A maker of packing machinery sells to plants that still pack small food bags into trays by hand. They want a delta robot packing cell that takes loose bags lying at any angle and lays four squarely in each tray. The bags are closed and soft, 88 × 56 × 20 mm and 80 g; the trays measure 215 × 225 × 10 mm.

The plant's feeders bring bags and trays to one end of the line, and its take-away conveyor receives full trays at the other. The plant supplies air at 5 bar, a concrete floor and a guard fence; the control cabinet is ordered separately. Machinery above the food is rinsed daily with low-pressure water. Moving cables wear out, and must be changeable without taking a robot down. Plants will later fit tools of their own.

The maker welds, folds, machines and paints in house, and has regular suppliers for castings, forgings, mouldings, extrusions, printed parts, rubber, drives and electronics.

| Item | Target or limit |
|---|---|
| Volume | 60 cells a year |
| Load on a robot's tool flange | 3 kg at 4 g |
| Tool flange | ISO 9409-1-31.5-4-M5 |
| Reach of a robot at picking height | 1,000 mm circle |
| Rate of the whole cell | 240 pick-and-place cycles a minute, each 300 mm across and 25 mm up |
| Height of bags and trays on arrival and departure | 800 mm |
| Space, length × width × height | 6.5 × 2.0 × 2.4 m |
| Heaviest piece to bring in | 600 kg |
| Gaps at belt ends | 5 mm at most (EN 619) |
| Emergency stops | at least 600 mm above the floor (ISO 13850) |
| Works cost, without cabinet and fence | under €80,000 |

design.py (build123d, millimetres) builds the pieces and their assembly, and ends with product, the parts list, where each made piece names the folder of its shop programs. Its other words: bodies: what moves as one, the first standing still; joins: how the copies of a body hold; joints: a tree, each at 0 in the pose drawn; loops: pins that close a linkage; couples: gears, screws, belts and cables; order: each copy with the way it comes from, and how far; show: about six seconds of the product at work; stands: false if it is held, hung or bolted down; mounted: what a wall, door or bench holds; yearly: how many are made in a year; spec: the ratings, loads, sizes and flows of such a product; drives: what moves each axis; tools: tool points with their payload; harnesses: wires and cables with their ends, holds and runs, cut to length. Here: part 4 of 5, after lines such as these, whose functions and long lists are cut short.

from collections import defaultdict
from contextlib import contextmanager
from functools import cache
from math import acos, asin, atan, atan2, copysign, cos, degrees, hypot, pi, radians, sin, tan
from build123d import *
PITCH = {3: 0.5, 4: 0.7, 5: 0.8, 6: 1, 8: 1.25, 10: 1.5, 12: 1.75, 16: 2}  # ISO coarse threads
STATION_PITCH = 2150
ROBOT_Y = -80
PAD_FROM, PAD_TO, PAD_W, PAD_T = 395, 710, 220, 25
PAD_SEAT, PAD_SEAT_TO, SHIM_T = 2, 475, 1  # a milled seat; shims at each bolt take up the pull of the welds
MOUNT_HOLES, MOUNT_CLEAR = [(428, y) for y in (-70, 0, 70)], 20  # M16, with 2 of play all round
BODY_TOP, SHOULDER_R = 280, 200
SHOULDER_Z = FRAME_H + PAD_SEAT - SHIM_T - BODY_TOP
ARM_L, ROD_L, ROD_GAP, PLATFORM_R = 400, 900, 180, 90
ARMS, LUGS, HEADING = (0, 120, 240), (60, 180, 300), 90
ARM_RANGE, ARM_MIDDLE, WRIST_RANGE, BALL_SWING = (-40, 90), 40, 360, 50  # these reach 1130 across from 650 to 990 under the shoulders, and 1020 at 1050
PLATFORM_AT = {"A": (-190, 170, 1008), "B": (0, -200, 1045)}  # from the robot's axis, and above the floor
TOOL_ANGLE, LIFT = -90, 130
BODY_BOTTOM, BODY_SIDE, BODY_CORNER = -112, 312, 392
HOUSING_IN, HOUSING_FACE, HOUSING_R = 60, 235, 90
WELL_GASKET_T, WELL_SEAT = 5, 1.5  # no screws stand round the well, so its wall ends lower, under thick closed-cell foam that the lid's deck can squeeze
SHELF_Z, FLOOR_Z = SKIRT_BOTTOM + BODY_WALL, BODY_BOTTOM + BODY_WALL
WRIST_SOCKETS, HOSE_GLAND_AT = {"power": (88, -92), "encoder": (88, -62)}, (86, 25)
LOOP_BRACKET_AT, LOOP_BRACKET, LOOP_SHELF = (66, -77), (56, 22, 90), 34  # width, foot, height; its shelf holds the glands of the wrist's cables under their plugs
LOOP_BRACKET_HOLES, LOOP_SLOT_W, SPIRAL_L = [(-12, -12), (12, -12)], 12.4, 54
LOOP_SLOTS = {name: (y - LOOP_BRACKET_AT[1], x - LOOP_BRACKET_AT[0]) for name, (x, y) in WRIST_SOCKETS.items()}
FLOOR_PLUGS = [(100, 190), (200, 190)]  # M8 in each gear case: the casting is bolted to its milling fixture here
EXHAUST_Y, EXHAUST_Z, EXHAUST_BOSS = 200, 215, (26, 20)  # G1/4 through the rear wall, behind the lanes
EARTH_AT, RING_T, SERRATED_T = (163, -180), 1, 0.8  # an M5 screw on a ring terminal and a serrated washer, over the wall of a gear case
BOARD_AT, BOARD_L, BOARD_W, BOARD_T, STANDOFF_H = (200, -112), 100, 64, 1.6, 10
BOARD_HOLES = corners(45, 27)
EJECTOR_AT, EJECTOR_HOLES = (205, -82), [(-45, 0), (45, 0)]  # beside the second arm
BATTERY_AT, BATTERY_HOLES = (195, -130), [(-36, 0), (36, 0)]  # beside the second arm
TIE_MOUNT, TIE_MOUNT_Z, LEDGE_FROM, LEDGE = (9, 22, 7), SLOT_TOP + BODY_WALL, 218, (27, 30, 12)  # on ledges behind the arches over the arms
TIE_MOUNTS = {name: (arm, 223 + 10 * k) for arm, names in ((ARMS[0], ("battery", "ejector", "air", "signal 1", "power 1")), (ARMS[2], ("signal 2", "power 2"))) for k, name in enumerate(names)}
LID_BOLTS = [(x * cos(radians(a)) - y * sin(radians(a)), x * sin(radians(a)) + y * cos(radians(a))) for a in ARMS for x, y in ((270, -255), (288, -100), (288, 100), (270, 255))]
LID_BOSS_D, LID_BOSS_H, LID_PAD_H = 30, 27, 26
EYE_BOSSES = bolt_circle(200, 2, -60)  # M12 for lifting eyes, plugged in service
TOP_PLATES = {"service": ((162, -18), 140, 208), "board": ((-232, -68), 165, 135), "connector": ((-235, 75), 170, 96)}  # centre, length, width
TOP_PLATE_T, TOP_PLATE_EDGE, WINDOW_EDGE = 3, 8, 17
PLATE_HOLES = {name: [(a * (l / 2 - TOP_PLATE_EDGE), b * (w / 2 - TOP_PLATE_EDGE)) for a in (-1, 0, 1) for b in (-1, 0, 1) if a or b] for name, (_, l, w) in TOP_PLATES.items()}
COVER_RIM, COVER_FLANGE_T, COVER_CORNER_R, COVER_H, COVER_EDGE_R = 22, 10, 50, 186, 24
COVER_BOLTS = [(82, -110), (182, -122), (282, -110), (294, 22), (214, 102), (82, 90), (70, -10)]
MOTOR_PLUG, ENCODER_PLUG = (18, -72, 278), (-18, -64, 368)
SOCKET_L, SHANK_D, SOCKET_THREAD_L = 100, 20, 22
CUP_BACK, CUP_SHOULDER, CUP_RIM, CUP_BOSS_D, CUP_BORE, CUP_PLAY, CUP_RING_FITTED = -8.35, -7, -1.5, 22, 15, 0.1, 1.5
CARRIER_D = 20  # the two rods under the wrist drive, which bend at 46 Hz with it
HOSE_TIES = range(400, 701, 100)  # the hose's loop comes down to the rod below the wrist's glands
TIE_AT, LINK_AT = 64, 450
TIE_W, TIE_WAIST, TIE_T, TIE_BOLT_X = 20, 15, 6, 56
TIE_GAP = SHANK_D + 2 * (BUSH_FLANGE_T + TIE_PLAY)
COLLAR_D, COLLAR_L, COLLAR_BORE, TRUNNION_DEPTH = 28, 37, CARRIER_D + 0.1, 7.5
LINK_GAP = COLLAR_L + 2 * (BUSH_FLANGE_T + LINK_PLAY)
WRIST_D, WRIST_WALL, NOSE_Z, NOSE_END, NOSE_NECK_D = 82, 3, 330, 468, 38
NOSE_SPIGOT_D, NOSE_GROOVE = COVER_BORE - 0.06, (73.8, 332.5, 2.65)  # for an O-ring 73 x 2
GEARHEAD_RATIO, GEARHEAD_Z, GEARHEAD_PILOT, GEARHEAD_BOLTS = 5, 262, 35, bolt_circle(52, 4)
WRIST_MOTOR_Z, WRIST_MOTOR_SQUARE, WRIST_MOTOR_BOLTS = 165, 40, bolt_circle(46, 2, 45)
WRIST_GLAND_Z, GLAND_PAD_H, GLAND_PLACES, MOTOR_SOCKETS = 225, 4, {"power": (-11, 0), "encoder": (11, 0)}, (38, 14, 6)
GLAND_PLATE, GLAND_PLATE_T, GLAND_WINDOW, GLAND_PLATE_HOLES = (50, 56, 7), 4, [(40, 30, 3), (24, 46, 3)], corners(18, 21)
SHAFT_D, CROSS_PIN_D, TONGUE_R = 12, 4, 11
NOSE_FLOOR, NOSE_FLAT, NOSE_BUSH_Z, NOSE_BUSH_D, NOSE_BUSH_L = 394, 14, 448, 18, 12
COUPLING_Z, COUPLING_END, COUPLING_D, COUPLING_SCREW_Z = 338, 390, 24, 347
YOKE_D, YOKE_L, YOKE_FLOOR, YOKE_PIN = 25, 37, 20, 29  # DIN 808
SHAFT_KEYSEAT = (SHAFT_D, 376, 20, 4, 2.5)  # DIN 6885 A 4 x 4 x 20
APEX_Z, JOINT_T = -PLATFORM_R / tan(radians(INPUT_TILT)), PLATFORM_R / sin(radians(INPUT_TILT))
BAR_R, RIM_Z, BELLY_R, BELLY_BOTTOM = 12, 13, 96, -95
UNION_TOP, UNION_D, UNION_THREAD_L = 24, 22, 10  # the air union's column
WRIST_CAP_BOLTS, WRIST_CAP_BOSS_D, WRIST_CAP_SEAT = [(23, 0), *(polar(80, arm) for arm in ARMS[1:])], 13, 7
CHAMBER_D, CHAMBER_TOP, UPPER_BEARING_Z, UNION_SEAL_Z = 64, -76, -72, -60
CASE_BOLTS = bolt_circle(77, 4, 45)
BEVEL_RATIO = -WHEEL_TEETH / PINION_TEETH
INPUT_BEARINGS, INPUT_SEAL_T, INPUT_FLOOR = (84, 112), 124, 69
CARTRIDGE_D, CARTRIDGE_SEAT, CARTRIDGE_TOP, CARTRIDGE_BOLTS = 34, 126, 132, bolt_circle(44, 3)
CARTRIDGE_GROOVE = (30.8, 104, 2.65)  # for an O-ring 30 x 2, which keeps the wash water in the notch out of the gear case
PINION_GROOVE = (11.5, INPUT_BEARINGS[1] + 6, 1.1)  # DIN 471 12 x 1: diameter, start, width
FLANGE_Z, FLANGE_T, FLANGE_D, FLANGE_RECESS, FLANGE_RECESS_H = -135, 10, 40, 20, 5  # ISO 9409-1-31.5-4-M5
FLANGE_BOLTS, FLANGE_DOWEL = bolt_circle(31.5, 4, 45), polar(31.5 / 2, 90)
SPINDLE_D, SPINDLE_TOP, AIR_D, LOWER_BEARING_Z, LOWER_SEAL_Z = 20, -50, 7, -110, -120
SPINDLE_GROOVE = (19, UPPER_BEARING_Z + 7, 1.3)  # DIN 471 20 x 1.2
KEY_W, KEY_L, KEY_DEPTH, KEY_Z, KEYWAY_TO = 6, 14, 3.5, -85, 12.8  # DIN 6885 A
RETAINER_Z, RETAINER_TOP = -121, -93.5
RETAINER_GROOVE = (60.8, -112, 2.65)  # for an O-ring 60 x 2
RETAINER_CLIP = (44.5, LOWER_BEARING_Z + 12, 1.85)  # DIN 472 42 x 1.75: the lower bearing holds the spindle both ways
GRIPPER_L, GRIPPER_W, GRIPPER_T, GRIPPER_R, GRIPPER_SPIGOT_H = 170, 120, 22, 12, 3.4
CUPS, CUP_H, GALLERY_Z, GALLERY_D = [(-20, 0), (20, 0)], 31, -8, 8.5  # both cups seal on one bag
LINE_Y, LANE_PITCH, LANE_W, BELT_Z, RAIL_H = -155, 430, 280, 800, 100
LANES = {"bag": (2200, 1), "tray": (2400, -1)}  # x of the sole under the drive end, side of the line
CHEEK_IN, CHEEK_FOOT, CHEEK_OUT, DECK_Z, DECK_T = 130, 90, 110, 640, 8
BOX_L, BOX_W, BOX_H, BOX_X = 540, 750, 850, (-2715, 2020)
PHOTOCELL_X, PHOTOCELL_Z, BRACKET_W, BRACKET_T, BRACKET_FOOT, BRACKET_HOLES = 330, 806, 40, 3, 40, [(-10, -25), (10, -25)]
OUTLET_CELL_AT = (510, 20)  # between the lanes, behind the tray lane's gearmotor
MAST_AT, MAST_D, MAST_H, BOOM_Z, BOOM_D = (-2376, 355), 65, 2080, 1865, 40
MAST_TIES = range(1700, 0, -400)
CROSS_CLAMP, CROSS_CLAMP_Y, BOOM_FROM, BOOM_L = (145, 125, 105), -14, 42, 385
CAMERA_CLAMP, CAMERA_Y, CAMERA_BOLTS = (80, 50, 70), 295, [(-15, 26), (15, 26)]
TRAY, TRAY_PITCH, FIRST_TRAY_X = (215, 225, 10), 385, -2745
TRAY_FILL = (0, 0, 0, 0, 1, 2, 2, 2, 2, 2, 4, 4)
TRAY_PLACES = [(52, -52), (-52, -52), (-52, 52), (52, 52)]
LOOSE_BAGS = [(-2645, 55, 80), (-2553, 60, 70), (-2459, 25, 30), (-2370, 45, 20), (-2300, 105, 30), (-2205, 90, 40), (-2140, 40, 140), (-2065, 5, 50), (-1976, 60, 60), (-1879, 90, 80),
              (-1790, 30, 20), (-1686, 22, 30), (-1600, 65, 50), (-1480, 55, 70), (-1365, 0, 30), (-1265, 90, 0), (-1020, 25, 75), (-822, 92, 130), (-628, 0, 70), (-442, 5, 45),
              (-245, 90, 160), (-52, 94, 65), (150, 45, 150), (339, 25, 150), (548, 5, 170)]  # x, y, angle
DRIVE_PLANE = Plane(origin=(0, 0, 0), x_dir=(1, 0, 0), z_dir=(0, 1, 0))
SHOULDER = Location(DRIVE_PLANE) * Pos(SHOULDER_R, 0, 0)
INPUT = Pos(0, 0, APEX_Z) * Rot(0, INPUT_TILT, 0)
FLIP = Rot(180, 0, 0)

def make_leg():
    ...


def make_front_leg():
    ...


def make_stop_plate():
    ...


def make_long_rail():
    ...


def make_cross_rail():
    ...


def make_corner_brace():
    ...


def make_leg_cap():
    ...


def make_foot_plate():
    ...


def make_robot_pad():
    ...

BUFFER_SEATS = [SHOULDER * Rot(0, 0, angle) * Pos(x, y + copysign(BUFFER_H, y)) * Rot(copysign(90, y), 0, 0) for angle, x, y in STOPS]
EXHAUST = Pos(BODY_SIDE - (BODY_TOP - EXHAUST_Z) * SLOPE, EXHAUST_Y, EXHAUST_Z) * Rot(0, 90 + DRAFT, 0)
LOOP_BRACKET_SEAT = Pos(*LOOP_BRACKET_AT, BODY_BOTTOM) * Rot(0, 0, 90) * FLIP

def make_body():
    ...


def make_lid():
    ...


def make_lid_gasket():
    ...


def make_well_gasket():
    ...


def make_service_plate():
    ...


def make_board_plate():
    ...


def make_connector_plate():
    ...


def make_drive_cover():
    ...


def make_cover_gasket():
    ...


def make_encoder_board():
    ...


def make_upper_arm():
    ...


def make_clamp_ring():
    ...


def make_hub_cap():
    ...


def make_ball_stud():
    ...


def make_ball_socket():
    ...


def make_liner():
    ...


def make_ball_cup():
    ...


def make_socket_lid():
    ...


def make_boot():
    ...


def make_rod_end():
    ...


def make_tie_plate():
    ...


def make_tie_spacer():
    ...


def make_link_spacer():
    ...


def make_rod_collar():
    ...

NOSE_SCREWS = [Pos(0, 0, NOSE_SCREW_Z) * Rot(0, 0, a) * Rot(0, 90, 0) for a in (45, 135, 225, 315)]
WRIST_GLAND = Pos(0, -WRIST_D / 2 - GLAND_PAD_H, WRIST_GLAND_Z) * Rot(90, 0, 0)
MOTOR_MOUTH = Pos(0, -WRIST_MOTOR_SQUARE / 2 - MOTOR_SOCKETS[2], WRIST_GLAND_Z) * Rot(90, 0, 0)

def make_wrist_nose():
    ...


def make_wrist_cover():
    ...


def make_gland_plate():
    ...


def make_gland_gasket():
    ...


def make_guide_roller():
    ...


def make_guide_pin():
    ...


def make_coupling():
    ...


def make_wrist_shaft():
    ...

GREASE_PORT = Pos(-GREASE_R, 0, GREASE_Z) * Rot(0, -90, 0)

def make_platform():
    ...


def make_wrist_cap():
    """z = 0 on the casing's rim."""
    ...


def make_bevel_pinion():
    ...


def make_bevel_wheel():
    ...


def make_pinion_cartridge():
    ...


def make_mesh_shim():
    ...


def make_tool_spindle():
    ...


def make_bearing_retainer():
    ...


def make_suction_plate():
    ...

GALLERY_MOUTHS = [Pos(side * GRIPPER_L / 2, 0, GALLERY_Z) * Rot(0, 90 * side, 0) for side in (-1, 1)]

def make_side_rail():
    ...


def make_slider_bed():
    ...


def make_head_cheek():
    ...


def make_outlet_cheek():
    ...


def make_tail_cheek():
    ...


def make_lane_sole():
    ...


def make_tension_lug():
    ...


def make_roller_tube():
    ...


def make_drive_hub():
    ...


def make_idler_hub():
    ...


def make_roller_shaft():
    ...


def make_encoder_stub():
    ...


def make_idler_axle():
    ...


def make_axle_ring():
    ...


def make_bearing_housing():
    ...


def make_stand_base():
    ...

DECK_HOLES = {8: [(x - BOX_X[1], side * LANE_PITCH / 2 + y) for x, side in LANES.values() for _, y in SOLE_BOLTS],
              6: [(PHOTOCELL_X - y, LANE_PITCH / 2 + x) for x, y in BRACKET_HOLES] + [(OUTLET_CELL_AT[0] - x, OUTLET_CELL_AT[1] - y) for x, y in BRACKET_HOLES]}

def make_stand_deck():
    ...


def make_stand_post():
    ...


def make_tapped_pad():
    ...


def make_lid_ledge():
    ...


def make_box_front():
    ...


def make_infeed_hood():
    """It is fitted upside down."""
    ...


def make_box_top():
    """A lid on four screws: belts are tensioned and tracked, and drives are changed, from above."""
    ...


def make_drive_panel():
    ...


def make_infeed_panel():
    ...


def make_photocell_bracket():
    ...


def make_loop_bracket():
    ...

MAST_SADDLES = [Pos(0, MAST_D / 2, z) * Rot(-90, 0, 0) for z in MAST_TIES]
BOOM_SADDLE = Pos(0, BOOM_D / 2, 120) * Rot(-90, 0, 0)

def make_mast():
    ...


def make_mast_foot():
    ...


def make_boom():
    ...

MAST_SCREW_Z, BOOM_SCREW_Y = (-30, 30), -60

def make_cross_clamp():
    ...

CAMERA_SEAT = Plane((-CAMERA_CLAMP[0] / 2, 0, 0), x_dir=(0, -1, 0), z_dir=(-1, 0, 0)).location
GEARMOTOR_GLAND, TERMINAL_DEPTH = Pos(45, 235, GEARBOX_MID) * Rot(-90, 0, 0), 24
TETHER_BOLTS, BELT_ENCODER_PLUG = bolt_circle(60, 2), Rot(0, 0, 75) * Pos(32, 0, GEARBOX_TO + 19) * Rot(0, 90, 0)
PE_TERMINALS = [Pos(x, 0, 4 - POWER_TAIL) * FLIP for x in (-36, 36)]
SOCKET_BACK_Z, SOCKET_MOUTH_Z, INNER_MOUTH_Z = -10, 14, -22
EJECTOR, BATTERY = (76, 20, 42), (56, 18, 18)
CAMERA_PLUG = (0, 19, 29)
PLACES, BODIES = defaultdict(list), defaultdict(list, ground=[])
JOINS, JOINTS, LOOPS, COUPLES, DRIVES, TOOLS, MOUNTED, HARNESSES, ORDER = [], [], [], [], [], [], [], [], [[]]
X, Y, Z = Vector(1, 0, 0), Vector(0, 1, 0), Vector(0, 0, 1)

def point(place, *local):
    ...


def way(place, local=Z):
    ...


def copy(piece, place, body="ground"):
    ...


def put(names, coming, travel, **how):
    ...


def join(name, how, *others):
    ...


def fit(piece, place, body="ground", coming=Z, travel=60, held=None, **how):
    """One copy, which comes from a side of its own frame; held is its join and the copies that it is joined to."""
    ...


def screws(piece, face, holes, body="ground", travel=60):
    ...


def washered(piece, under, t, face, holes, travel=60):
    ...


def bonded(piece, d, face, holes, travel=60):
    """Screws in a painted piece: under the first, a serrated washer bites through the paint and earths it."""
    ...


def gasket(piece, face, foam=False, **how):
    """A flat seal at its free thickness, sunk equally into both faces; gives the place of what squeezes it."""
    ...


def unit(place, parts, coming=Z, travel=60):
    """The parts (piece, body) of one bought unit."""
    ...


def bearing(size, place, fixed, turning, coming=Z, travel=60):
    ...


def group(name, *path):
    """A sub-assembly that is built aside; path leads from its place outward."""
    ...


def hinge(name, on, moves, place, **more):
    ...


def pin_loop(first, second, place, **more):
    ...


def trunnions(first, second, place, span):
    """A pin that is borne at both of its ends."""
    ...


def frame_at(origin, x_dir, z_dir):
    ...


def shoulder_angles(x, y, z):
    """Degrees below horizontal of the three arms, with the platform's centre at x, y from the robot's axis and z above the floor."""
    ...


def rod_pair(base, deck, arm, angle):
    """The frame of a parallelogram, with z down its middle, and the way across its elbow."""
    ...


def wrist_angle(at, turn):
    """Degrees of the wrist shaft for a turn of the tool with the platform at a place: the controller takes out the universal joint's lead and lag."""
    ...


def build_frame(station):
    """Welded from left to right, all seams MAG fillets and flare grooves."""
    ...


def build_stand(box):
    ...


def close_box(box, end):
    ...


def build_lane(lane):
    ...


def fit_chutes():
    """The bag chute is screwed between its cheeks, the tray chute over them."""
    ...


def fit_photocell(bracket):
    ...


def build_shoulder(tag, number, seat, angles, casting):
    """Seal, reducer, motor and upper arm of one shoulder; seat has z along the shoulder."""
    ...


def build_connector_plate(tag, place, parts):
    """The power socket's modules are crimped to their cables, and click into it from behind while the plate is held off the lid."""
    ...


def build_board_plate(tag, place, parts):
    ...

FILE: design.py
def build_head(tag, base, angles):
    """The body with its three drives, wired and closed on the bench, then lifted under the pads."""
    parts = {}
    with group(f"robot {tag}", Z * -450, Y * -1800):
        casting = fit("Body", base)
        sides = [base * Rot(0, 0, arm) for arm in ARMS]
        for side in sides:
            fit("Stop buffer", side * BUFFER_SEATS[0], travel=250)
            screws("Set screw M8x8", side * Pos(0, 0, BODY_BOTTOM) * FLIP, [(x, -y) for x, y in FLOOR_PLUGS])
        parts["motors"] = [build_shoulder(tag, k + 1, side * SHOULDER, angles, casting) for k, side in enumerate(sides)]
        for seat in (side * BUFFER_SEATS[1] for side in sides):
            ORDER[-1].append({"put": [copy("Stop buffer", seat)], "path": [way(seat, Z * 15), list(Z * -150)]})
        shelf = sides[0] * Pos(*BOARD_AT, SHELF_Z)
        screws("Standoff", shelf, BOARD_HOLES, travel=30)
        parts["board"] = fit("Encoder board", shelf * Pos(0, 0, STANDOFF_H), travel=150)
        screws("Screw M3x6", shelf * Pos(0, 0, STANDOFF_H + BOARD_T), BOARD_HOLES, travel=150)
        for piece, at, holes in (("Vacuum ejector", EJECTOR_AT, EJECTOR_HOLES), ("Backup battery", BATTERY_AT, BATTERY_HOLES)):
            parts[piece] = fit(piece, sides[1] * Pos(*at, SHELF_Z), travel=150)
            screws("Screw M3x8", sides[1] * Pos(*at, SHELF_Z + 3), holes, travel=150)
        for name, (arm, r) in TIE_MOUNTS.items():
            parts[name] = fit_saddle(base * Rot(0, 0, arm) * Pos(r, 0, TIE_MOUNT_Z))
        for name, at in WRIST_SOCKETS.items():
            parts[f"{name} socket"] = fit(f"Wrist {name} socket", base * Pos(*at, BODY_BOTTOM) * FLIP)
        bracket = base * LOOP_BRACKET_SEAT
        fit("Loop bracket", bracket)
        screws("Button screw M5x12", bracket * Pos(0, 0, BRACKET_T), LOOP_BRACKET_HOLES, travel=150)
        parts["exhaust"] = fit("Exhaust fitting", base * EXHAUST * Pos(0, 0, -EXHAUST_BOSS[1]) * FLIP, path=[way(base * EXHAUST, Z * -70), list(Z * 150)])
        fit("Silencer", base * EXHAUST)
        parts["hose gland"] = fit("Cable gland", base * Pos(*HOSE_GLAND_AT, BODY_BOTTOM) * FLIP)
        parts["earth"] = fit_earth(base * Pos(*EARTH_AT, SHELF_Z), 5, 8)
        top = sides[1] * Pos(0, 0, BODY_TOP)
        fit("Well gasket", top * Pos(0, 0, -WELL_SEAT), held=("glue", casting))
        lid = gasket("Lid gasket", top)
        fit("Lid", lid)
        bonded("Screw M8x40", 8, lid * Pos(0, 0, LID_BOSS_H), LID_BOLTS)
        for name in ("connector", "board", "service"):
            plate = gasket(f"{name.capitalize()} gasket", lid * Pos(*TOP_PLATES[name][0], LID_PAD_H), foam=True)
            if name == "connector":
                build_connector_plate(tag, plate, parts)
            elif name == "board":
                build_board_plate(tag, plate, parts)
            else:
                fit("Service plate", plate)
            screws("Button screw M5x12", plate * Pos(0, 0, TOP_PLATE_T), PLATE_HOLES[name])
        for side in sides:
            flange = gasket("Cover gasket", side * DRIVE_PLANE.offset(HOUSING_FACE).location, travel=300)
            fit("Drive cover", flange, travel=300)
            bonded("Screw M6x20", 6, flange * Pos(0, 0, COVER_FLANGE_T), COVER_BOLTS, 300)
        lugs = [base * Rot(0, 0, lug) * Pos(0, 0, BODY_TOP) for lug in LUGS]
        for lug in lugs:
            screws("Mount shim", lug, MOUNT_HOLES)
    for lug in lugs:
        washered("Screw M16x60", "Washer M16", 3, lug * Pos(0, 0, SHIM_T + PAD_T - PAD_SEAT), MOUNT_HOLES, 100)
    screws("Set screw M12x12", lid * Pos(0, 0, LID_BOSS_H), EYE_BOSSES)
    return parts


def build_ball_joint(place, stud_way, rod, carrier):
    """The stud goes in from behind, square to the socket and with food-grade (H1) grease; cup, O-ring and lid shut it in."""
    socket = fit("Ball socket", place, rod)
    mouth = place * Rot(0, 90, 0)
    fit("Liner", mouth, rod, -Z, 30, ("press", socket))
    square = Vector(way(mouth))
    stud = copy("Ball stud", frame_at(place.position, Z, stud_way), carrier)
    swing = {"turn": {"at": point(place, 0, 0, 0), "axis": list(stud_way.cross(square).normalized()), "angle": stud_way.get_angle(square)}} if stud_way.get_angle(square) > 0.1 else {}
    put([stud], -square, 70, **swing)
    fit("Ball cup", mouth, rod, -Z, 30)
    fit("O-ring 22x2", mouth * Pos(0, 0, CUP_SHOULDER - CUP_RING_FITTED / 2), rod, -Z, 30)
    fit("Socket lid", mouth, rod, -Z, 30)
    fit("Boot", mouth, rod, held=("snap", socket), in_place="opened")  # stretched over the stud and the barb
    fit("Dowel 6x28", place * Pos(0, 14, TIE_AT) * Rot(90, 0, 0), rod, travel=40, held=("press", socket))


def build_rod(rod, top, stud_way, arm, platform, with_collar):
    with group(rod, stud_way * -25):
        tube = fit("Carrier tube" if with_collar else "Rod tube", top, rod)
        if with_collar:
            across = top * Pos(0, 0, LINK_AT) * Rot(90, 0, 0)
            collar = fit("Rod collar", across, rod, Y, 400, ("glue", tube))
            for turn in (Rot(0, 0, 0), FLIP):
                fit("Dowel 6x12", across * turn * Pos(0, 0, COLLAR_L / 2 - TRUNNION_DEPTH), rod, travel=20, held=("press", collar))
        for end, carrier, label in ((top, arm, "elbow"), (top * Pos(0, 0, ROD_L) * FLIP, platform, "foot")):
            with group(f"{rod} {label}", way(end, Z * -60)):
                spigot = fit("Rod end", end, rod)
                fit("Locknut", end * Pos(0, 0, SOCKET_L), rod, -Z)
                with group(f"{rod} {label} joint", way(end, Z * -40)):
                    build_ball_joint(end, stud_way, rod, carrier)
            join(spigot, "glue", tube)
    return tube


def build_tie(tie, place, rods, gap, spacer_piece, screw_piece, pivots):
    """Two plates on the rods' pins; place has x along the tie and z along the pins. All comes in from the side."""
    faces = [place * turn * Pos(0, 0, gap / 2) for turn in (Rot(0, 0, 0), Rot(0, 180, 0))]

    def bring(face, *names):
        ORDER[-1].append({"put": list(names), "path": [way(face, Z * (gap + 15)), way(place, X * 400)]})
        return names

    for face in faces:
        bushes = bring(face, *[copy("Pivot bush", face * Pos(x, 0, 0) * FLIP, tie) for x in pivots])
        join(*bring(face, copy("Tie plate", face, tie)), "press", *bushes)
        if face is faces[0]:
            bring(faces[1], *[copy(spacer_piece, place * Pos(x, 0, -gap / 2), tie) for x in (-TIE_BOLT_X, TIE_BOLT_X)])
    for face in faces:
        bring(face, copy(screw_piece, face * Pos(TIE_BOLT_X, 0, TIE_T), tie))
    hinge(tie, rods[0], tie, place * Pos(-ROD_GAP / 2, 0, 0))
    trunnions(tie, rods[1], place * Pos(ROD_GAP / 2, 0, 0), gap + TIE_T)


def build_platform(tag, place, down_rods):
    """Casing, spindle, bevel pair and universal joint."""
    body, spindle_body, pinion_body, cross_body, shaft_body = (f"{tag} {name}" for name in ("platform", "spindle", "pinion", "joint cross", "wrist shaft"))
    tool, tilted = place * Rot(0, 0, TOOL_ANGLE), place * INPUT
    casing = fit("Platform", place, body)
    fit("Union seal", place * Pos(0, 0, UNION_SEAL_Z + 7) * FLIP, body, travel=80, held=("press", casing))
    with group(f"{tag} spindle", Z * -100):
        retainer = fit("Bearing retainer", place, body)
        fit("Spindle seal", place * Pos(0, 0, LOWER_SEAL_Z), body, -Z, held=("press", retainer))
        fit("O-ring 60x2", place * Pos(0, 0, RETAINER_GROOVE[1] + RETAINER_GROOVE[2] / 2), body, in_place="opened")
        lower = bearing("6004", place * Pos(0, 0, LOWER_BEARING_Z), body, spindle_body)
        fit("Circlip 42", place * Pos(0, 0, RETAINER_CLIP[1]), body, in_place="opened")
        spindle = fit("Tool spindle", tool, spindle_body, -Z, 100)
        fit("Key 6x6x14", tool * Pos(SPINDLE_D / 2 - KEY_DEPTH, 0, KEY_Z) * Rot(0, 90, 0), spindle_body)
        wheel = fit("Bevel wheel", tool, spindle_body, held=("glue", spindle))  # with retaining compound
        upper = bearing("6804", place * Pos(0, 0, UPPER_BEARING_Z), body, spindle_body)
        fit("Circlip 20", tool * Pos(0, 0, SPINDLE_GROOVE[1]), spindle_body, in_place="opened")
    screws("Button screw M4x14", place * Pos(0, 0, RETAINER_Z) * FLIP, CASE_BOLTS, body)
    fit("Mesh shim", tilted * Pos(0, 0, CARTRIDGE_SEAT), body, travel=100)
    with group(f"{tag} pinion", way(tilted, Z * 160)):
        pinion = fit("Bevel pinion", tilted, pinion_body)  # it stands on its head, and a sleeve presses on the inner rings only
        _, head_ring = bearing("6902", tilted * Pos(0, 0, INPUT_BEARINGS[0]), body, pinion_body, travel=100)
        cartridge = fit("Pinion cartridge", tilted, body, travel=100)
        _, tail_ring = bearing("6901", tilted * Pos(0, 0, INPUT_BEARINGS[1]), body, pinion_body)
        fit("Circlip 12", tilted * Pos(0, 0, PINION_GROOVE[1]), pinion_body, in_place="opened")
        fit("Pinion seal", tilted * Pos(0, 0, INPUT_SEAL_T + 7) * FLIP, body, -Z, held=("press", cartridge))
        fit("O-ring 30x2", tilted * Pos(0, 0, CARTRIDGE_GROOVE[1] + CARTRIDGE_GROOVE[2] / 2), body, in_place="opened")
    screws("Screw M4x12", tilted * Pos(0, 0, CARTRIDGE_TOP), CARTRIDGE_BOLTS, body, 100)
    join(lower[0], "press", retainer)
    for inner, journal in ((lower[1], spindle), (upper[1], spindle), (head_ring, pinion), (tail_ring, pinion)):
        join(inner, "press", journal)
    fit("Grease plug", place * GREASE_PORT, body, travel=30)
    centre = tilted * Pos(0, 0, JOINT_T)
    upper_yoke = down_rods * Pos(0, 0, ROD_L) * FLIP
    cross = frame_at(centre.position, Vector(way(centre, Y)), Vector(way(centre, Y)).cross(Vector(way(upper_yoke, Y))))
    put([copy("Joint yoke", centre * FLIP, pinion_body), copy("Joint cross", cross, cross_body), copy("Joint yoke", upper_yoke, shaft_body)], way(tilted), 80)
    fit("Spring pin", centre * Pos(0, 0, -YOKE_PIN) * Rot(0, 90, 0), pinion_body, travel=55, held=("press", pinion))
    fit("Wrist cap", place * Pos(0, 0, RIM_Z), body)  # bedded in food-grade silicone sealant
    screws("Button screw M4x14", place * Pos(0, 0, RIM_Z + WRIST_CAP_SEAT), WRIST_CAP_BOLTS, body, 30)
    fitting = fit("Push-in fitting", place * Pos(0, 0, UNION_TOP), body)
    hinge(f"{tag} J4", body, spindle_body, place * Pos(0, 0, LOWER_BEARING_Z + 6))
    hinge(pinion_body, body, pinion_body, tilted * Pos(0, 0, INPUT_BEARINGS[1] + 3))
    hinge(cross_body, pinion_body, cross_body, centre * Rot(90, 0, 0))
    trunnions(cross_body, shaft_body, upper_yoke * Rot(90, 0, 0), YOKE_D - 5)
    COUPLES.append({"follows": f"{tag} J4", "drive": pinion_body, "ratio": 1 / BEVEL_RATIO, "between": [wheel, pinion]})
    TOOLS.append({"on": spindle, "at": point(place, 0, 0, FLANGE_Z), "payload_kg": 3})
    return fitting

def build_wrist_drive(tag, place):
    """Motor, gearhead and shaft in their housing; place has z down the rods."""
    housing, shaft_body, rotor = (f"{tag} wrist {name}" for name in ("housing", "shaft", "rotor"))
    joint = f"{tag} J4 shaft"  # two turns to one of the tool flange
    tie, guide = f"{tag} upper tie 1", place * Pos(0, 0, TIE_AT) * Rot(90, 0, 0)
    with group(f"{tag} wrist drive", way(place, Z * -19), way(place, Y * 150)):
        case, output, sun = unit(place, [("Gearhead case", housing), ("Gearhead output", shaft_body), ("Gearhead input", rotor)])
        fit("Coupling", place, shaft_body)
        fit("Set screw M4x5", place * Pos(SHAFT_D / 2 + 1.5 + 5, 0, COUPLING_SCREW_Z) * Rot(0, 90, 0), shaft_body)
        with group(shaft_body, way(place, Z * 60)):
            shaft = fit("Wrist shaft", place, shaft_body)
            fit("Key 4x4x20", place * Pos(SHAFT_D / 2 - SHAFT_KEYSEAT[4], 0, SHAFT_KEYSEAT[1]) * Rot(0, 90, 0), shaft_body, travel=20, held=("press", shaft))  # greased
        with group(f"{tag} wrist nose", way(place, Z * 600)):  # its bush is pressed in and gauged on the bench
            nose = fit("Wrist nose", place, housing)
            fit("Nose bush", place * Pos(0, 0, NOSE_BUSH_Z), housing, held=("press", nose))
            fit("Nose seal", place * Pos(0, 0, NOSE_END) * FLIP, housing, -Z, held=("press", nose))
            for angle in (90, -90):
                fit("Dowel 6x12", place * Pos(0, 0, LINK_AT) * Rot(angle, 0, 0) * Pos(0, 0, COLLAR_L / 2 - TRUNNION_DEPTH), housing, held=("press", nose))
        screws("Screw M4x16", place * Pos(0, 0, NOSE_Z - 8) * FLIP, GEARHEAD_BOLTS, housing, 200)
        motor = unit(place, [("Wrist stator", housing), ("Wrist rotor", rotor)], -Z)
        screws("Screw M4x12", place * Pos(0, 0, GEARHEAD_Z - 5) * FLIP * Rot(0, 0, 90), WRIST_MOTOR_BOLTS, housing, 120)
        fit("O-ring 73x2", place * Pos(0, 0, NOSE_GROOVE[1] + NOSE_GROOVE[2] / 2), housing, in_place="opened")
        fit("Wrist cover", place, housing, -Z, 200)
        for screw in NOSE_SCREWS:
            fit("Button screw M4x10", place * screw * Pos(0, 0, WRIST_D / 2), housing)
        with group(f"{tag} guide roller", way(guide, Z * 40)):
            fit("Guide pin", guide, tie)
            fit("Guide roller", guide, tie)
    fit("Spring pin", place * Pos(0, 0, ROD_L - YOKE_PIN) * Rot(0, 90, 0), shaft_body, travel=28, held=("press", shaft))
    hinge(housing, f"{tag} cross link", housing, place * Pos(0, 0, LINK_AT) * Rot(90, 0, 0))
    pin_loop(housing, tie, guide, type="slot", along=way(place))
    hinge(joint, housing, shaft_body, place * Pos(0, 0, NOSE_BUSH_Z + NOSE_BUSH_L / 2), range=[WRIST_RANGE * BEVEL_RATIO, -WRIST_RANGE * BEVEL_RATIO], after={f"{tag} J{k}": 0 for k in (1, 2, 3)})
    hinge(rotor, housing, rotor, place * Pos(0, 0, GEARHEAD_Z - 5))
    COUPLES.append({"follows": rotor, "drive": joint, "ratio": GEARHEAD_RATIO, "between": [sun, output], "unit": True})
    DRIVES.append({"joint": joint, "by": motor, "rated": 2.3, "peak": 6.8, "speed": 7000})  # 0.48 and 1.43 N m at 95%
    return motor[0]


def fit_wrist_jumpers(tag, place, bracket, parts):
    """The wrist's two cables, their four glands and the gland plate are one wear part, which unplugs at both ends with the drive in its rods."""
    housing = f"{tag} wrist housing"
    seat = gasket("Gland gasket", place * WRIST_GLAND, body=housing)
    face = seat * Pos(0, 0, GLAND_PLATE_T)
    with group(f"{tag} gland plate", way(face, Z * 45), way(face, X * 300)):
        fit("Gland plate", seat, housing)
        for name, at in GLAND_PLACES.items():
            parts[f"{name} wrist gland"] = fit("Spiral gland", face * Pos(*at), housing)
    screws("Button screw M4x12", face, GLAND_PLATE_HOLES, housing, 70)
    for name, at in LOOP_SLOTS.items():
        shelf = bracket * Pos(*at, LOOP_BRACKET[2])
        parts[f"{name} body gland"] = fit("Spiral gland", shelf, coming=Y, travel=25)
        fit("Gland nut", shelf * Pos(0, 0, -BRACKET_T) * FLIP, travel=15)


def build_tool(tag, flange):
    body = f"{tag} spindle"
    with group(f"{tag} tool", Z * -12, X * 300):
        plate = fit("Suction plate", flange, body)
        for mouth in GALLERY_MOUTHS:
            fit("Gallery plug", flange * mouth * Pos(0, 0, -0.5), body)  # with thread sealant
        fit("Dowel 5x12", flange * Pos(*FLANGE_DOWEL, -5), body, held=("press", plate))
        fit("O-ring 15x2", flange * Pos(0, 0, (GRIPPER_SPIGOT_H + FLANGE_RECESS_H) / 2), body)
    underside = flange * Pos(0, 0, -GRIPPER_T) * FLIP
    screws("Screw M5x25", underside * Pos(0, 0, -5.5), FLANGE_BOLTS, body, 32)
    for at in CUPS:
        unit(underside * Pos(*at), [("Cup fitting", body), ("Suction cup", body)], travel=12)


def build_robot(tag, station):
    base = station * Pos(0, ROBOT_Y, SHOULDER_Z) * Rot(0, 0, HEADING)
    deck = station * Pos(0, ROBOT_Y, 0) * Pos(*PLATFORM_AT[tag]) * Rot(0, 0, HEADING)
    angles, platform = shoulder_angles(*PLATFORM_AT[tag]), f"{tag} platform"
    parts = build_head(tag, base, angles)
    pairs = []
    for k, (arm, angle) in enumerate(zip(ARMS, angles), 1):
        pair, across = rod_pair(base, deck, arm, angle)
        rods = [f"{tag} rod {k}{letter}" for letter in "ab"]
        pairs.append((pair, across, rods))
        swing = round(BALL_SWING + across.get_angle(Vector(way(pair, X))))
        for rod, side in zip(rods, (-1, 1)):
            top = Pos(across * side * ROD_GAP / 2) * pair * Rot(0, 0, 90 + 90 * side)
            parts[rod] = build_rod(rod, top, across * -side, f"{tag} arm {k}", platform, k == 1)
            ball = {"type": "ball", "axis": list(across), "range": {"tilt": [-swing, swing], "lean": [-swing, swing], "turn": [-180, 180]}}
            JOINTS.append({"name": rod, "on": f"{tag} arm {k}", "moves": rod, "at": point(top, 0, 0, 0), **ball})
            if platform in [joint["moves"] for joint in JOINTS]:
                pin_loop(rod, platform, frame_at(Vector(point(top, 0, 0, ROD_L)), Z, across), type="ball")
            else:
                JOINTS.append({"name": platform, "on": rod, "moves": platform, "at": point(top, 0, 0, ROD_L), **ball})
                with group(platform, across * 25):
                    parts["fitting"] = build_platform(tag, deck, pair)
    parts["wrist motor"] = build_wrist_drive(tag, pairs[0][0])
    ends = (-ROD_GAP / 2, ROD_GAP / 2)
    for k, (pair, across, rods) in enumerate(pairs, 1):
        def tie_at(z):
            return frame_at(Vector(point(pair, 0, 0, z)), across, Vector(way(pair, Y)))

        build_tie(f"{tag} upper tie {k}", tie_at(TIE_AT), rods, TIE_GAP, "Tie spacer", "Screw M4x35", ends + (0,) * (k == 1))
        build_tie(f"{tag} lower tie {k}", tie_at(ROD_L - TIE_AT), rods, TIE_GAP, "Tie spacer", "Screw M4x35", ends)
        if k == 1:
            build_tie(f"{tag} cross link", tie_at(LINK_AT), rods, LINK_GAP, "Link spacer", "Screw M4x50", ends + (0,))
    fit_wrist_jumpers(tag, pairs[0][0], base * LOOP_BRACKET_SEAT, parts)
    build_tool(tag, deck * Rot(0, 0, TOOL_ANGLE) * Pos(0, 0, FLANGE_Z))
    wire_robot(tag, base, parts)


def lay_goods(bag_belt, tray_belt):
    """Goods come in over the ends of the line; those under a robot's tool, from the side."""
    def lay(piece, place, on, tag, sideways):
        ahead = place.position.X - STATIONS[tag].position.X - PLATFORM_AT[tag][0]
        out_of_box = [X * 150] * (place.position.X < BOX_X[0])
        path = sideways if abs(ahead) < 200 else (*out_of_box, Z * 100, X * (4500 if ahead > 0 else -4500))
        name = copy(piece, place)
        ORDER[-1].append({"put": [name], "path": [list(move) for move in path]})
        join(name, "rests", on)
        return name

    for x, y, angle in LOOSE_BAGS:
        lay("Food bag", Pos(x, y, BELT_Z) * Rot(0, 0, angle), bag_belt, "A", [Y * 1000])
    for k, count in enumerate(TRAY_FILL):
        place, front = Pos(FIRST_TRAY_X + k * TRAY_PITCH, LINE_Y - LANE_PITCH / 2, BELT_Z), (Z * 25, Y * -1000)
        dish = lay("Tray", place, tray_belt, "B", front)
        for x, y in TRAY_PLACES[:count]:
            lay("Food bag", place * Pos(x, y, 1) * Rot(0, 0, 90 * (y < 0)), dish, "B", front)


STATIONS = {"A": Pos(-STATION_PITCH / 2, 0, 0), "B": Pos(STATION_PITCH / 2, 0, 0)}
INFEED_BOX, DRIVE_BOX = Pos(BOX_X[0], LINE_Y, 0) * Rot(0, 0, 180), Pos(BOX_X[1], LINE_Y, 0)


# ======== Wiring
# Controller and drivers stand in a cabinet of their own; its cables end at the panel sockets, and no plug fits a socket of another rail.
#   200 V three-phase, servo amplifiers: J1 to J3 at 8.1 A (17 A peak) each, J4 at 1.6 A (4.8 A peak); rectangular power socket, power cables.
#     The peaks last 0.1 s; contacts (16 A) and cores are sized for the heating current.
#   24 V 2 A, brake outputs: three spring brakes at 0.5 A; power socket, cores 5 and 6 of the power cables.
#   5 V 1 A, encoder inputs: four absolute encoders at 0.15 A; round signal socket, trunk cable, encoder board.
#     A 3.6 V cell behind a resistor and a diode keeps their counts. Nothing else feeds VBAT, so the encoders warn when it runs down;
#     it is changed under the service plate with the 5 V on. The board's lamp is for service, and is seen with the board plate off.
#   24 V 0.5 A, tool output and input: the ejector's valve and vacuum switch; trunk cable, encoder board, ejector cable. Air at 5 bar.
#   230 V three-phase, two inverters: belt gearmotors at 1 A each; K-coded sockets of the drive box.
#   24 V 1 A, counter and sensor inputs: two belt encoders; A-coded sockets of the boxes.
#   24 V, safety relay: six stop buttons (end boxes and front legs), two channels each, by B-coded sockets, and the doors of the site's fence; it drops the contactors of amplifiers and inverters, and the brakes close.
#   48 V 4 W, Ethernet port: the camera.
# Each rail has its breaker in the cabinet. Each motor, robot body and connector plate, and the drive box's stand, has an earth wire of its own;
# frames and drive panel have a screw for the site's. In round power plugs the green-yellow core is on the leading PE contact, and the screen on the shell.
# Other screens end by a drain wire on a pin after the cores; the encoder board takes them to the body through its screws.

PHASES = (("U", "brown"), ("V", "black"), ("W", "grey"))
PHASE_PINS = {"U": "1", "V": "2", "W": "3"}
MOTOR_PINS = {"round": {**PHASE_PINS, "B+": "4", "B-": "5", "PE": "PE", "screen": "shell"},  # M12 K-coded and M17: PE is the leading contact, which makes first and breaks last
              "module": {**PHASE_PINS, "PE": "4", "B+": "5", "B-": "6", "screen": "7"},  # the housing's own leading PE contacts earth the body and the plate
              "crimp housing": {**PHASE_PINS, "PE": "4", "screen": "5"}}
CORE_COLOURS = ("brown", "white", "green", "yellow", "grey", "pink", "blue", "red", "black", "violet", "grey-pink", "red-blue", "white-green", "brown-green")
STOP_NETS, EJECTOR_NETS = ("STOP_A", "STOP_A_BACK", "STOP_B", "STOP_B_BACK"), ("+24V", "VALVE", "0V", "VACUUM_OK")
DRAIN = [("SCREEN", "clear", 0)]


def encoder_nets(axis):
    return "+5V", "GND", f"SD{axis}_P", f"SD{axis}_N", "VBAT", "GND"


TRUNK_NETS = ("+5V", "GND", *(net for axis in range(1, 5) for net in encoder_nets(axis)[2:4]), *EJECTOR_NETS)


def place_of(name):
    piece, number = name.rsplit("-", 1)
    return PLACES[piece][int(number) - 1]


def end_on(name, by, mouth, **more):
    """mouth: in the copy's own frame, with z the way out."""
    place = place_of(name) * mouth
    return {"on": name, "by": by, "at": point(place, 0, 0, 0), "out": way(place), "row": way(place, X), **more}


def tied(name, at, along):
    return {"tie": name, "at": point(place_of(name), *at), "along": way(place_of(name), along)}


def through(gland, height=12):
    return {"by": gland, "at": point(place_of(gland), 0, 0, height), "along": way(place_of(gland))}


def stop_terminals(contacts):
    return end_on(contacts, "ferrule", Pos(0, 0, -47) * FLIP, pitch=6)


def fit_saddle(seat):
    saddle = fit("Tie mount", seat)
    fit("Screw M3x8", seat * Pos(0, 0, 3))
    return saddle


def on_saddle(mount, d):
    return tied(mount, (0, 6.8, TIE_MOUNT[2] + d / 2 + 0.1), Y)


def multicore(kind, cores):
    return {"kind": kind, "from": "a", "to": "b", "cores": [[net, str(k), str(k), *rest] for k, (net, *rest) in enumerate(cores, 1)]}


def switch_cable(nets, amps):
    return multicore(f"{len(nets)}x0.25 cable", [(net, colour, amps) for net, colour in zip(nets, ("brown", "white", "blue", "black"))])


def signal_cable(nets, amps=0.15, mm2=0.14, duty="cable"):
    return multicore(f"{len(nets)}x{mm2} screened twisted-pair {duty}", [(net, colour, amps) for net, colour in zip(nets, CORE_COLOURS)] + DRAIN)


def motor_cable(motor, mm2, amps, ends, brake=False, duty="cable"):
    """ends: the kind of contacts at each end, as in MOTOR_PINS."""
    cores = {phase: (f"{motor}_{phase}", colour, amps) for phase, colour in PHASES} | {"PE": ("PE", "green-yellow", 0)}
    if brake:
        cores |= {"B+": (f"{motor}_BRAKE", "red", 0.5), "B-": ("BRAKE_0V", "blue", 0.5)}
    rows = [[net, *(MOTOR_PINS[end][core] for end in ends), *rest] for core, (net, *rest) in (cores | {"screen": DRAIN[0]}).items()]
    return {"kind": f"{len(cores)}x{mm2} screened {duty}", "from": "a", "to": "b", "cores": rows}


def lay(name, after, first, second, via, cable, **holds):
    """One cable between two ends."""
    HARNESSES.append({"name": name, **({"after": after} if after else {}), "ends": {"a": first, "b": second}, "holds": holds, "runs": [["a", *via, "b"]], "cables": [cable]})


def fit_earth(face, d, length):
    fit(f"Serrated washer M{d}", face, travel=150)
    return d, fit(f"Screw M{d}x{length}", face * Pos(0, 0, SERRATED_T + RING_T), travel=150)


def ring_end(earth, out):
    d, screw = earth
    stud = place_of(screw)
    return {"on": screw, "by": f"ring M{d}", "at": point(stud, 0, 0, -RING_T), "out": out, "row": way(stud)}


def lay_earth(name, after, first, second, via):
    HARNESSES.append({"name": name, "after": after, "ends": {"a": first, "b": second}, "runs": [["a", *via, "b"]], "wires": [["PE", "a.1", "b.1", "1.5 mm2 green-yellow"]]})


def wire_robot(tag, base, parts):
    inside, (power, *modules), ejector = parts["hose gland"], parts["power"], parts["Vacuum ejector"]
    hose = {"kind": "black PU hose 6x4", "d": 6, "from": "a", "to": "b"}

    def at(arm, *local):
        return point(base * Rot(0, 0, ARMS[arm]), *local)

    def header(number, **more):
        return {"board": parts["board"], "ref": f"J{number}", "keyed": "numbered sleeves", **more}

    def module(number, **more):
        return {**end_on(modules[number], "heavy-duty 8", FLIP, drawn=modules[number], amps=16, keyed="coding ribs", **more), "on": power}

    def lead_of(socket):
        return end_on(parts[socket], "lead", Pos(0, 0, SOCKET_BACK_Z) * FLIP)

    power_ways = [(2, [320, at(0, 235, 135, 170), "tie", 440, at(0, 215, -190, 235), at(0, 120, -255, 222)]),
                  (0, [565, at(1, 205, 135, 150), at(2, 225, -135, 235), "tie", 300, at(2, 220, 145, 205)]),
                  (1, [275, at(2, 215, 155, 135), at(2, 205, 175, 215)])]
    encoder_ways = [[435, at(0, 182, 200, 70), at(0, 200, 115, 190), "tie", 200, at(0, 215, -85, 250)],
                    [575, at(1, 182, 200, 70), at(1, 165, 140, 150), at(2, 190, -110, 235), "tie", 340, at(2, 130, 115, 240), at(0, 135, -135, 225)],
                    [455, at(2, 182, 200, 70), at(2, 150, 150, 150), at(0, 150, -155, 225)]]
    for k, (stator, _, _, encoder) in enumerate(parts["motors"], 1):
        slot, via = power_ways[k - 1]
        ties = [{"tie": on_saddle(parts[f"{kind} {k}"], d)} if "tie" in via else {} for kind, d in (("power", 10.7), ("signal", 5.2))]
        lay(f"{tag} power {k}", inside, end_on(stator, "M17 7", Pos(MOTOR_PLUG) * FLIP), module(slot), via, motor_cable(f"J{k}", 1.5, 8.1, ("round", "module"), True), **ties[0])
        lay(f"{tag} encoder {k}", inside, end_on(encoder, "M12 8", Pos(ENCODER_PLUG) * FLIP), header(k), encoder_ways[k - 1], signal_cable(encoder_nets(k)), **ties[1])
    lay(f"{tag} power 4", inside, lead_of("power socket"), module(3, fitted_in_place=True), [465, at(0, 75, -95, 100), at(0, 70, -190, 200)], motor_cable("J4", 0.75, 1.6, ("round", "module")))
    lay(f"{tag} encoder 4", inside, lead_of("encoder socket"), header(4, fitted_in_place=True), [425, at(0, 95, -70, 150), at(0, 135, -90, 220)], signal_cable(encoder_nets(4)))
    body_pe, plate_pe = (end_on(power, "ferrule", terminal) for terminal in PE_TERMINALS)
    lay_earth(f"{tag} earth", parts["earth"][1], ring_end(parts["earth"], way(base, -Y)), body_pe, [250])
    lay_earth(f"{tag} plate earth", power, ring_end(parts["plate earth"], way(place_of(power), Y)), plate_pe, [70])
    lay(f"{tag} trunk", f"@{tag} board plate", lead_of("signal"), header(5), [215], signal_cable(TRUNK_NETS, amps=0.6))
    lay(f"{tag} air", inside, end_on(ejector, "fitting", Pos(25, 0, EJECTOR[2])), end_on(parts["air inlet"], "fitting", Pos(0, 0, -18) * FLIP),
        [450, at(0, 60, 215, 250), at(0, 215, 110, 272), "tie", 250], hose, tie=on_saddle(parts["air"], 6))
    lay(f"{tag} exhaust", inside, end_on(ejector, "fitting", Pos(0, -EJECTOR[1] / 2, EJECTOR[2] / 2) * Rot(90, 0, 0)), end_on(parts["exhaust"], "fitting", Pos(0, 0, 20)), [320],
        {**hose, "kind": "blue PU hose 8x6", "d": 8})
    lay(f"{tag} ejector", inside, end_on(ejector, "M8 4", Pos(0, 0, EJECTOR[2])), header(7), [395, at(0, 50, 185, 272), "tie", 180, at(0, 205, -80, 245)],
        switch_cable(EJECTOR_NETS, 0.1), tie=on_saddle(parts["ejector"], 4.8))
    lay(f"{tag} battery", inside, end_on(parts["Backup battery"], "lead", Pos(-20, 0, BATTERY[2])), header(6), [340, at(0, 100, 130, 235), "tie", 170, at(0, 195, -75, 235)],
        multicore("2x0.14 cable", [("CELL", "red", 0.01), ("GND", "black", 0.01)]), tie=on_saddle(parts["battery"], 3.4))

    # Motor and encoder of the wrist have a screened jumper each, with a plug and a bend-protecting gland at both ends; it is plugged to the motor before its gland is tightened.
    jumpers = {"power": ("M12 power 5", 83, "Mini-Fit 2x3", 66.6, motor_cable("J4", 0.5, 1.6, ("round", "crimp housing"), duty="robot cable")),
               "encoder": ("M12 8", 89, "Micro-Fit 2x4", 69.6, signal_cable(encoder_nets(4), mm2=0.25, duty="robot cable"))}
    for name, (plug, body_tail, motor_plug, motor_tail, cable) in jumpers.items():
        lay(f"{tag} wrist {name}", None, end_on(parts[f"{name} socket"], plug, Pos(0, 0, SOCKET_MOUTH_Z)),
            end_on(parts["wrist motor"], motor_plug, MOTOR_MOUTH * Pos(*GLAND_PLACES[name]), after=f"@{tag} wrist drive", fitted_in_place=True),
            [body_tail, "body", 620, "wrist", motor_tail], {**cable, "d": 6.2}, **{end: through(parts[f"{name} {end} gland"], SPIRAL_L - 1) for end in ("body", "wrist")})
    ties = {f"tie {k}": tied(parts[f"{tag} rod 1b"], (-CARRIER_D / 2 - 3.1, 0, z), Z) for k, z in enumerate(HOSE_TIES, 1)}
    lay(f"{tag} vacuum", None, end_on(ejector, "fitting", Pos(-25, 0, EJECTOR[2]), after=inside), end_on(parts["fitting"], "fitting", Pos(0, 0, 19)),
        [515, at(0, 30, 140, 235), at(0, 80, 60, 100), "gland", 720, "tie 1", 106, "tie 2", 101, "tie 3", 101, "tie 4", 340],
        hose, gland=through(inside), **ties)


def wire_line(lanes, cell, outlet_cell, infeed, drive, stand_earth, after):
    """Every cable of a box is plugged into the back of its socket, and is left free so that the panel can be drawn out."""
    def behind(socket, plug, **more):
        return end_on(socket, plug, Pos(0, 0, INNER_MOUTH_Z) * FLIP, keyed="coding and labels", **more)

    lay_earth("stand earth", stand_earth[1], ring_end(stand_earth, [0, 1, 0]), ring_end(drive["earth"], [0, 0, 1]), [250])
    for k, (lane, (_, motor, gland, encoder)) in enumerate(zip(LANES, lanes)):
        lay(f"{lane} motor", after, end_on(motor, "lead", GEARMOTOR_GLAND * Pos(0, 0, -TERMINAL_DEPTH)), behind(drive["Motor"][k], "M12 power 5", fitted_in_place=True), [36, "gland", (500, 590)[k]],
            motor_cable(lane.upper(), 0.75, 1, ("round", "round")), gland=through(gland))
        nets = ("+24V", "0V", *(f"{lane.upper()}_{track}" for track in ("A", "A_N", "B", "B_N")))
        lay(f"{lane} belt encoder", encoder, end_on(encoder, "M12 8", BELT_ENCODER_PLUG, keyed="labels"), behind(drive["Sensor"][k], "M12 8"), [(450, 490)[k]], signal_cable(nets, amps=0.05))
    lay("photocell", after, end_on(cell, "M12 4", Pos(0, 0, -22) * FLIP * Rot(0, 0, 90), exit=[0, 1, 0]), behind(infeed["Sensor"][0], "M12 8"),
        [750, point(INFEED_BOX, 390, 90, 730), point(INFEED_BOX, 380, 20, 570)], switch_cable(("+24V", "TRAY_CLEAR", "0V", "TRAY_SEEN"), 0.05))
    lay("outlet photocell", after, end_on(outlet_cell, "M12 4", Pos(0, 0, -22) * FLIP * Rot(0, 0, 90), exit=[-1, 0, 0]), behind(drive["Sensor"][2], "M12 8"),
        [660, point(DRIVE_BOX, 390, 55, 760), point(DRIVE_BOX, 360, 70, 610)], switch_cable(("+24V", "OUTLET_CLEAR", "0V", "OUTLET_FULL"), 0.05))
    for name, box in (("infeed", infeed), ("drive", drive)):
        lay(f"{name} stop", box["contacts"], stop_terminals(box["contacts"]), behind(box["Stop"][0], "M12 4"), [130], switch_cable(STOP_NETS, 0.05))


def wire_camera(eye, boom, mast):
    floor = place_of(mast)
    seats = [place_of(boom) * BOOM_SADDLE, *(floor * seat for seat in MAST_SADDLES)]
    ties = {f"tie {k}": on_saddle(fit_saddle(seat), 6) for k, seat in enumerate(seats)}
    round_the_clamp = [point(floor, -40, -50, BOOM_Z + 62), point(floor, -42, 50, BOOM_Z + 68), point(floor, -25, 78, BOOM_Z - 30)]
    down_the_mast = [word for name in list(ties)[2:] for word in (1 - MAST_TIES.step, name)]
    lay("camera", None, end_on(eye, "RJ45", Pos(CAMERA_PLUG) * Rot(-90, 0, 0)), {"by": "open", "at": point(floor, 0, 200, 4), "out": [0, -1, 0]},
        [190, "tie 0", 490, *round_the_clamp, "tie 1", *down_the_mast, 215], {"kind": "Cat6", "d": 6, "from": "a", "to": "b", "amps": 0.1}, **ties)


def build_line():
    """The site's bagger and tray feeder lay their goods on the lanes through the slot in the rear side of the infeed box.
    The camera sees 670 to each side, so both lanes: it gives the place and angle of every bag and tray, and the belt encoders follow them."""
    for box in (INFEED_BOX, DRIVE_BOX):
        build_stand(box)
    lanes = [build_lane(lane) for lane in LANES]
    fit_chutes()
    cell, _ = fit_photocell(INFEED_BOX * Pos(PHOTOCELL_X, LANE_PITCH / 2, DECK_Z) * Rot(0, 0, 90))  # it tells the feeder that the last tray has left its place
    outlet_cell, last_screw = fit_photocell(DRIVE_BOX * Pos(*OUTLET_CELL_AT, DECK_Z) * Rot(0, 0, 180))  # it stops the tray belt when a tray stands in the outlet
    earth = fit_earth(DRIVE_BOX * Pos(*DECK_HOLES[6][1], DECK_Z - DECK_T) * FLIP, 6, 10)
    infeed = close_box(INFEED_BOX, "Infeed")
    drive = close_box(DRIVE_BOX, "Drive")
    wire_line(lanes, cell, outlet_cell, infeed, drive, earth, last_screw)
    return [belt for belt, *_ in lanes]


def build_camera_stand():
    floor = Pos(*MAST_AT, 0)
    foot = fit("Mast foot", floor)
    mast = fit("Mast", floor, held=("weld", foot))
    MOUNTED.append(foot)
    clamp = floor * Pos(0, 0, BOOM_Z)
    fit("Cross clamp", clamp, travel=300)
    screws("Set screw M10x16", clamp * Pos(0, MAST_D / 2 + 16, 0) * Rot(-90, 0, 0), [(0, z) for z in MAST_SCREW_Z])
    fit("Mast plug", floor * Pos(0, 0, MAST_H), held=("press", mast))
    along = clamp * Pos(0, -BOOM_FROM, 0) * Rot(90, 0, 0)
    boom = fit("Boom", along)
    fit("Set screw M10x30", clamp * Pos(0, BOOM_SCREW_Y, -BOOM_D / 2 - 30) * FLIP)
    holder = clamp * Pos(0, -CAMERA_Y, 0)
    fit("Camera clamp", holder, coming=-Y, travel=200)
    fit("Set screw M10x16", holder * Pos(BOOM_D / 2 + 16, 0, 0) * Rot(0, 90, 0))
    fit("Boom plug", along * Pos(0, 0, BOOM_L), held=("press", boom))
    eye = fit("Camera", holder * CAMERA_SEAT)
    screws("Screw M4x12", holder * CAMERA_SEAT * Pos(0, 0, 5), CAMERA_BOLTS)
    wire_camera(eye, boom, mast)


def build_cell():
    for station in STATIONS.values():
        build_frame(station)
    belts = build_line()
    build_camera_stand()
    for tag, station in STATIONS.items():
        build_robot(tag, station)
    lay_goods(*belts)


build_cell()


def work_cycle():
    """Each robot goes down on a bag, lifts, turns, and goes down on its place in a tray."""
    def in_tray(k, number):
        x, y = TRAY_PLACES[number]
        return FIRST_TRAY_X + k * TRAY_PITCH + x, LINE_Y - LANE_PITCH / 2 + y, 90 * (y < 0), 1

    def on_belt(k):
        x, y, angle = LOOSE_BAGS[k]
        return x, y, angle - 180 * (angle > 90), 0

    def visit(tag, *stops):
        return [(x - STATIONS[tag].position.X, y - ROBOT_Y, PLATFORM_AT["A"][2] + floor + lift, angle) for x, y, angle, floor in stops for lift in (LIFT, 0, LIFT)]

    paths = {"A": visit("A", on_belt(15), in_tray(4, 1), on_belt(16), in_tray(5, 2), on_belt(15))[2:-1],
             "B": [*visit("B", in_tray(10, 3), on_belt(-1), in_tray(9, 3), on_belt(-1))[1:], (*PLATFORM_AT["B"], 0)]}
    moves = [{f"{lane} belt": 40 * (k + 1) for lane in LANES} for k in range(len(paths["A"]))]
    for tag in STATIONS:
        for move, (*at, turn) in zip(moves, paths[tag]):
            move.update({f"{tag} J{k}": round(a - b, 3) for k, (a, b) in enumerate(zip(shoulder_angles(*at), shoulder_angles(*PLATFORM_AT[tag])), 1)}, **{f"{tag} J4 shaft": round(wrist_angle(at, turn), 3)})
    return [{"move": move, "seconds": 0.5} for move in moves]


def placed(piece, shape):
    return [place * shape for place in PLACES[piece]]


def made(folder, material, finish, **more):
    return {"folder": folder, "material": material, "finish": finish, **more}


def bought(name, material, finish, grams, **more):
    return {"bought": name, "material": material, "finish": finish, "grams": grams, **more}


def threads(d, places, length, male=False, pitch=None):
    """Threads that run down from each place."""
    return [{"male": male, "d": d, "pitch": pitch or PITCH[d], "from": point(place, 0, 0, 0), "to": point(place, 0, 0, -length)} for place in places]


def on_face(holes, z):
    return [Pos(x, y, z) for x, y in holes]


STEEL, STAINLESS, ALUMINIUM, CAST = "mild steel S235", "stainless steel 304", "aluminium 6061-T6", "aluminium A356"
YELLOW, WHITE, BLUE, NAVY, STEEL_BLUE, SLATE = "#d6d008 paint", "#dededc paint", "#0963bb paint", "#0c2848 paint", "#164271 paint", "#66645e paint"
SERVO = "AC servo motor 2 kW, 6.4 N m, 200 V, 100 flange, with 24 V spring brake and absolute encoder"
REDUCER = "planetary reducer 110, flange output, 40 to 1, 3 arcmin"
WRIST_SERVO = "AC servo motor 150 W, 0.48 N m, 200 V, 40 flange, IP65, with absolute encoder and sockets for power and encoder"
GEARHEAD = "planetary gearbox 42, 5 to 1, keyed 12 mm shaft"
UNIVERSAL = "stainless universal joint DIN 808 with sealed needle bearings, greased for life (H1), 4000 rpm, bore 12, 25 x 74"
GEARMOTOR = "worm gear motor 230 V three-phase 180 W, 5 to 1, hollow shaft 14, with torque arm"
BELT_ENCODER = "hollow-shaft incremental encoder 24 V, 2048 lines, bore 10, with clamp ring"
CUP = "food-grade bellows suction cup 30 mm for bags, silicone, on a G1/8 nipple, 24 N"
STOP = "mushroom emergency stop 22 mm, twist release, with a block of 2 NC contacts, 24 V"
POWER_SOCKET = "heavy-duty panel socket size 16 B, metal, IP67, with leading PE contacts and four coded 8-pole crimp modules, 400 V 16 A"
RETURN_ROLLER = "stainless conveyor roller 30 x 262 on sealed ball bearings, axle 10 x 268 tapped M6"
A2 = {"material": "stainless steel", "finish": "stainless steel"}
HERE = [Pos(0, 0, 0)]

if __name__ == "__main__":
    assembly = Compound(children=[
        *placed("Leg", make_leg()),  # Leg
        *placed("Front leg", make_front_leg()),  # Front leg
        *placed("Stop plate", make_stop_plate()),  # Stop plate
        *placed("Long rail", make_long_rail()),  # Long rail
        *placed("Cross rail", make_cross_rail()),  # Cross rail
        *placed("Corner brace", make_corner_brace()),  # Corner brace
        *placed("Leg cap", make_leg_cap()),  # Leg cap
        *placed("Foot plate", make_foot_plate()),  # Foot plate
        *placed("Robot pad", make_robot_pad()),  # Robot pad
        *placed("Body", make_body()),  # Body
        *placed("Lid", make_lid()),  # Lid
        *placed("Lid gasket", make_lid_gasket()),  # Lid gasket
        *placed("Well gasket", make_well_gasket()),  # Well gasket
        *placed("Service plate", make_service_plate()),  # Service plate
        *placed("Board plate", make_board_plate()),  # Board plate
        *placed("Connector plate", make_connector_plate()),  # Connector plate
        *placed("Drive cover", make_drive_cover()),  # Drive cover
        *placed("Cover gasket", make_cover_gasket()),  # Cover gasket
        *placed("Encoder board", make_encoder_board()),  # Encoder board
        *placed("Upper arm", make_upper_arm()),  # Upper arm
        *placed("Hub cap", make_hub_cap()),  # Hub cap
        *placed("Clamp ring", make_clamp_ring()),  # Clamp ring
        *placed("Ball stud", make_ball_stud()),  # Ball stud
        *placed("Ball socket", make_ball_socket()),  # Ball socket
        *placed("Liner", make_liner()),  # Liner
        *placed("Ball cup", make_ball_cup()),  # Ball cup
        *placed("Socket lid", make_socket_lid()),  # Socket lid
        *placed("Boot", make_boot()),  # Boot
        *placed("Rod end", make_rod_end()),  # Rod end
        *placed("Tie plate", make_tie_plate()),  # Tie plate
        *placed("Tie spacer", make_tie_spacer()),  # Tie spacer
        *placed("Link spacer", make_link_spacer()),  # Link spacer
        *placed("Rod collar", make_rod_collar()),  # Rod collar
        *placed("Wrist nose", make_wrist_nose()),  # Wrist nose
        *placed("Wrist cover", make_wrist_cover()),  # Wrist cover
        *placed("Gland plate", make_gland_plate()),  # Gland plate
        *placed("Gland gasket", make_gland_gasket()),  # Gland gasket
        *placed("Guide roller", make_guide_roller()),  # Guide roller
        *placed("Guide pin", make_guide_pin()),  # Guide pin
        *placed("Coupling", make_coupling()),  # Coupling
        *placed("Wrist shaft", make_wrist_shaft()),  # Wrist shaft
        *placed("Platform", make_platform()),  # Platform
        *placed("Wrist cap", make_wrist_cap()),  # Wrist cap
        *placed("Bevel pinion", make_bevel_pinion()),  # Bevel pinion
        *placed("Bevel wheel", make_bevel_wheel()),  # Bevel wheel
        *placed("Pinion cartridge", make_pinion_cartridge()),  # Pinion cartridge
        *placed("Mesh shim", make_mesh_shim()),  # Mesh shim
        *placed("Tool spindle", make_tool_spindle()),  # Tool spindle
        *placed("Bearing retainer", make_bearing_retainer()),  # Bearing retainer
        *placed("Suction plate", make_suction_plate()),  # Suction plate
        *placed("Side rail", make_side_rail()),  # Side rail
        *placed("Slider bed", make_slider_bed()),  # Slider bed
        *placed("Head cheek", make_head_cheek()),  # Head cheek
        *placed("Outlet cheek", make_outlet_cheek()),  # Outlet cheek
        *placed("Tail cheek", make_tail_cheek()),  # Tail cheek
        *placed("Lane sole", make_lane_sole()),  # Lane sole
        *placed("Tension lug", make_tension_lug()),  # Tension lug
        *placed("Guide post", make_tension_lug()),  # Guide post
        *placed("Roller tube", make_roller_tube()),  # Roller tube
        *placed("Drive hub", make_drive_hub()),  # Drive hub
        *placed("Idler hub", make_idler_hub()),  # Idler hub
        *placed("Roller shaft", make_roller_shaft()),  # Roller shaft
        *placed("Encoder stub", make_encoder_stub()),  # Encoder stub
        *placed("Idler axle", make_idler_axle()),  # Idler axle
        *placed("Axle ring", make_axle_ring()),  # Axle ring
        *placed("Bearing housing", make_bearing_housing()),  # Bearing housing
        *placed("Stand base", make_stand_base()),  # Stand base
        *placed("Stand deck", make_stand_deck()),  # Stand deck
        *placed("Stand post", make_stand_post()),  # Stand post
        *placed("Tapped pad", make_tapped_pad()),  # Tapped pad
        *placed("Lid ledge", make_lid_ledge()),  # Lid ledge
        *placed("Box front", make_box_front()),  # Box front
        *placed("Infeed hood", make_infeed_hood()),  # Infeed hood

        *placed("Box top", make_box_top()),  # Box top
        *placed("Drive panel", make_drive_panel()),  # Drive panel
        *placed("Infeed panel", make_infeed_panel()),  # Infeed panel
        *placed("Photocell bracket", make_photocell_bracket()),  # Photocell bracket
        *placed("Loop bracket", make_loop_bracket()),  # Loop bracket
        *placed("Mast", make_mast()),  # Mast
        *placed("Mast foot", make_mast_foot()),  # Mast foot
        *placed("Boom", make_boom()),  # Boom
        *placed("Cross clamp", make_cross_clamp()),  # Cross clamp
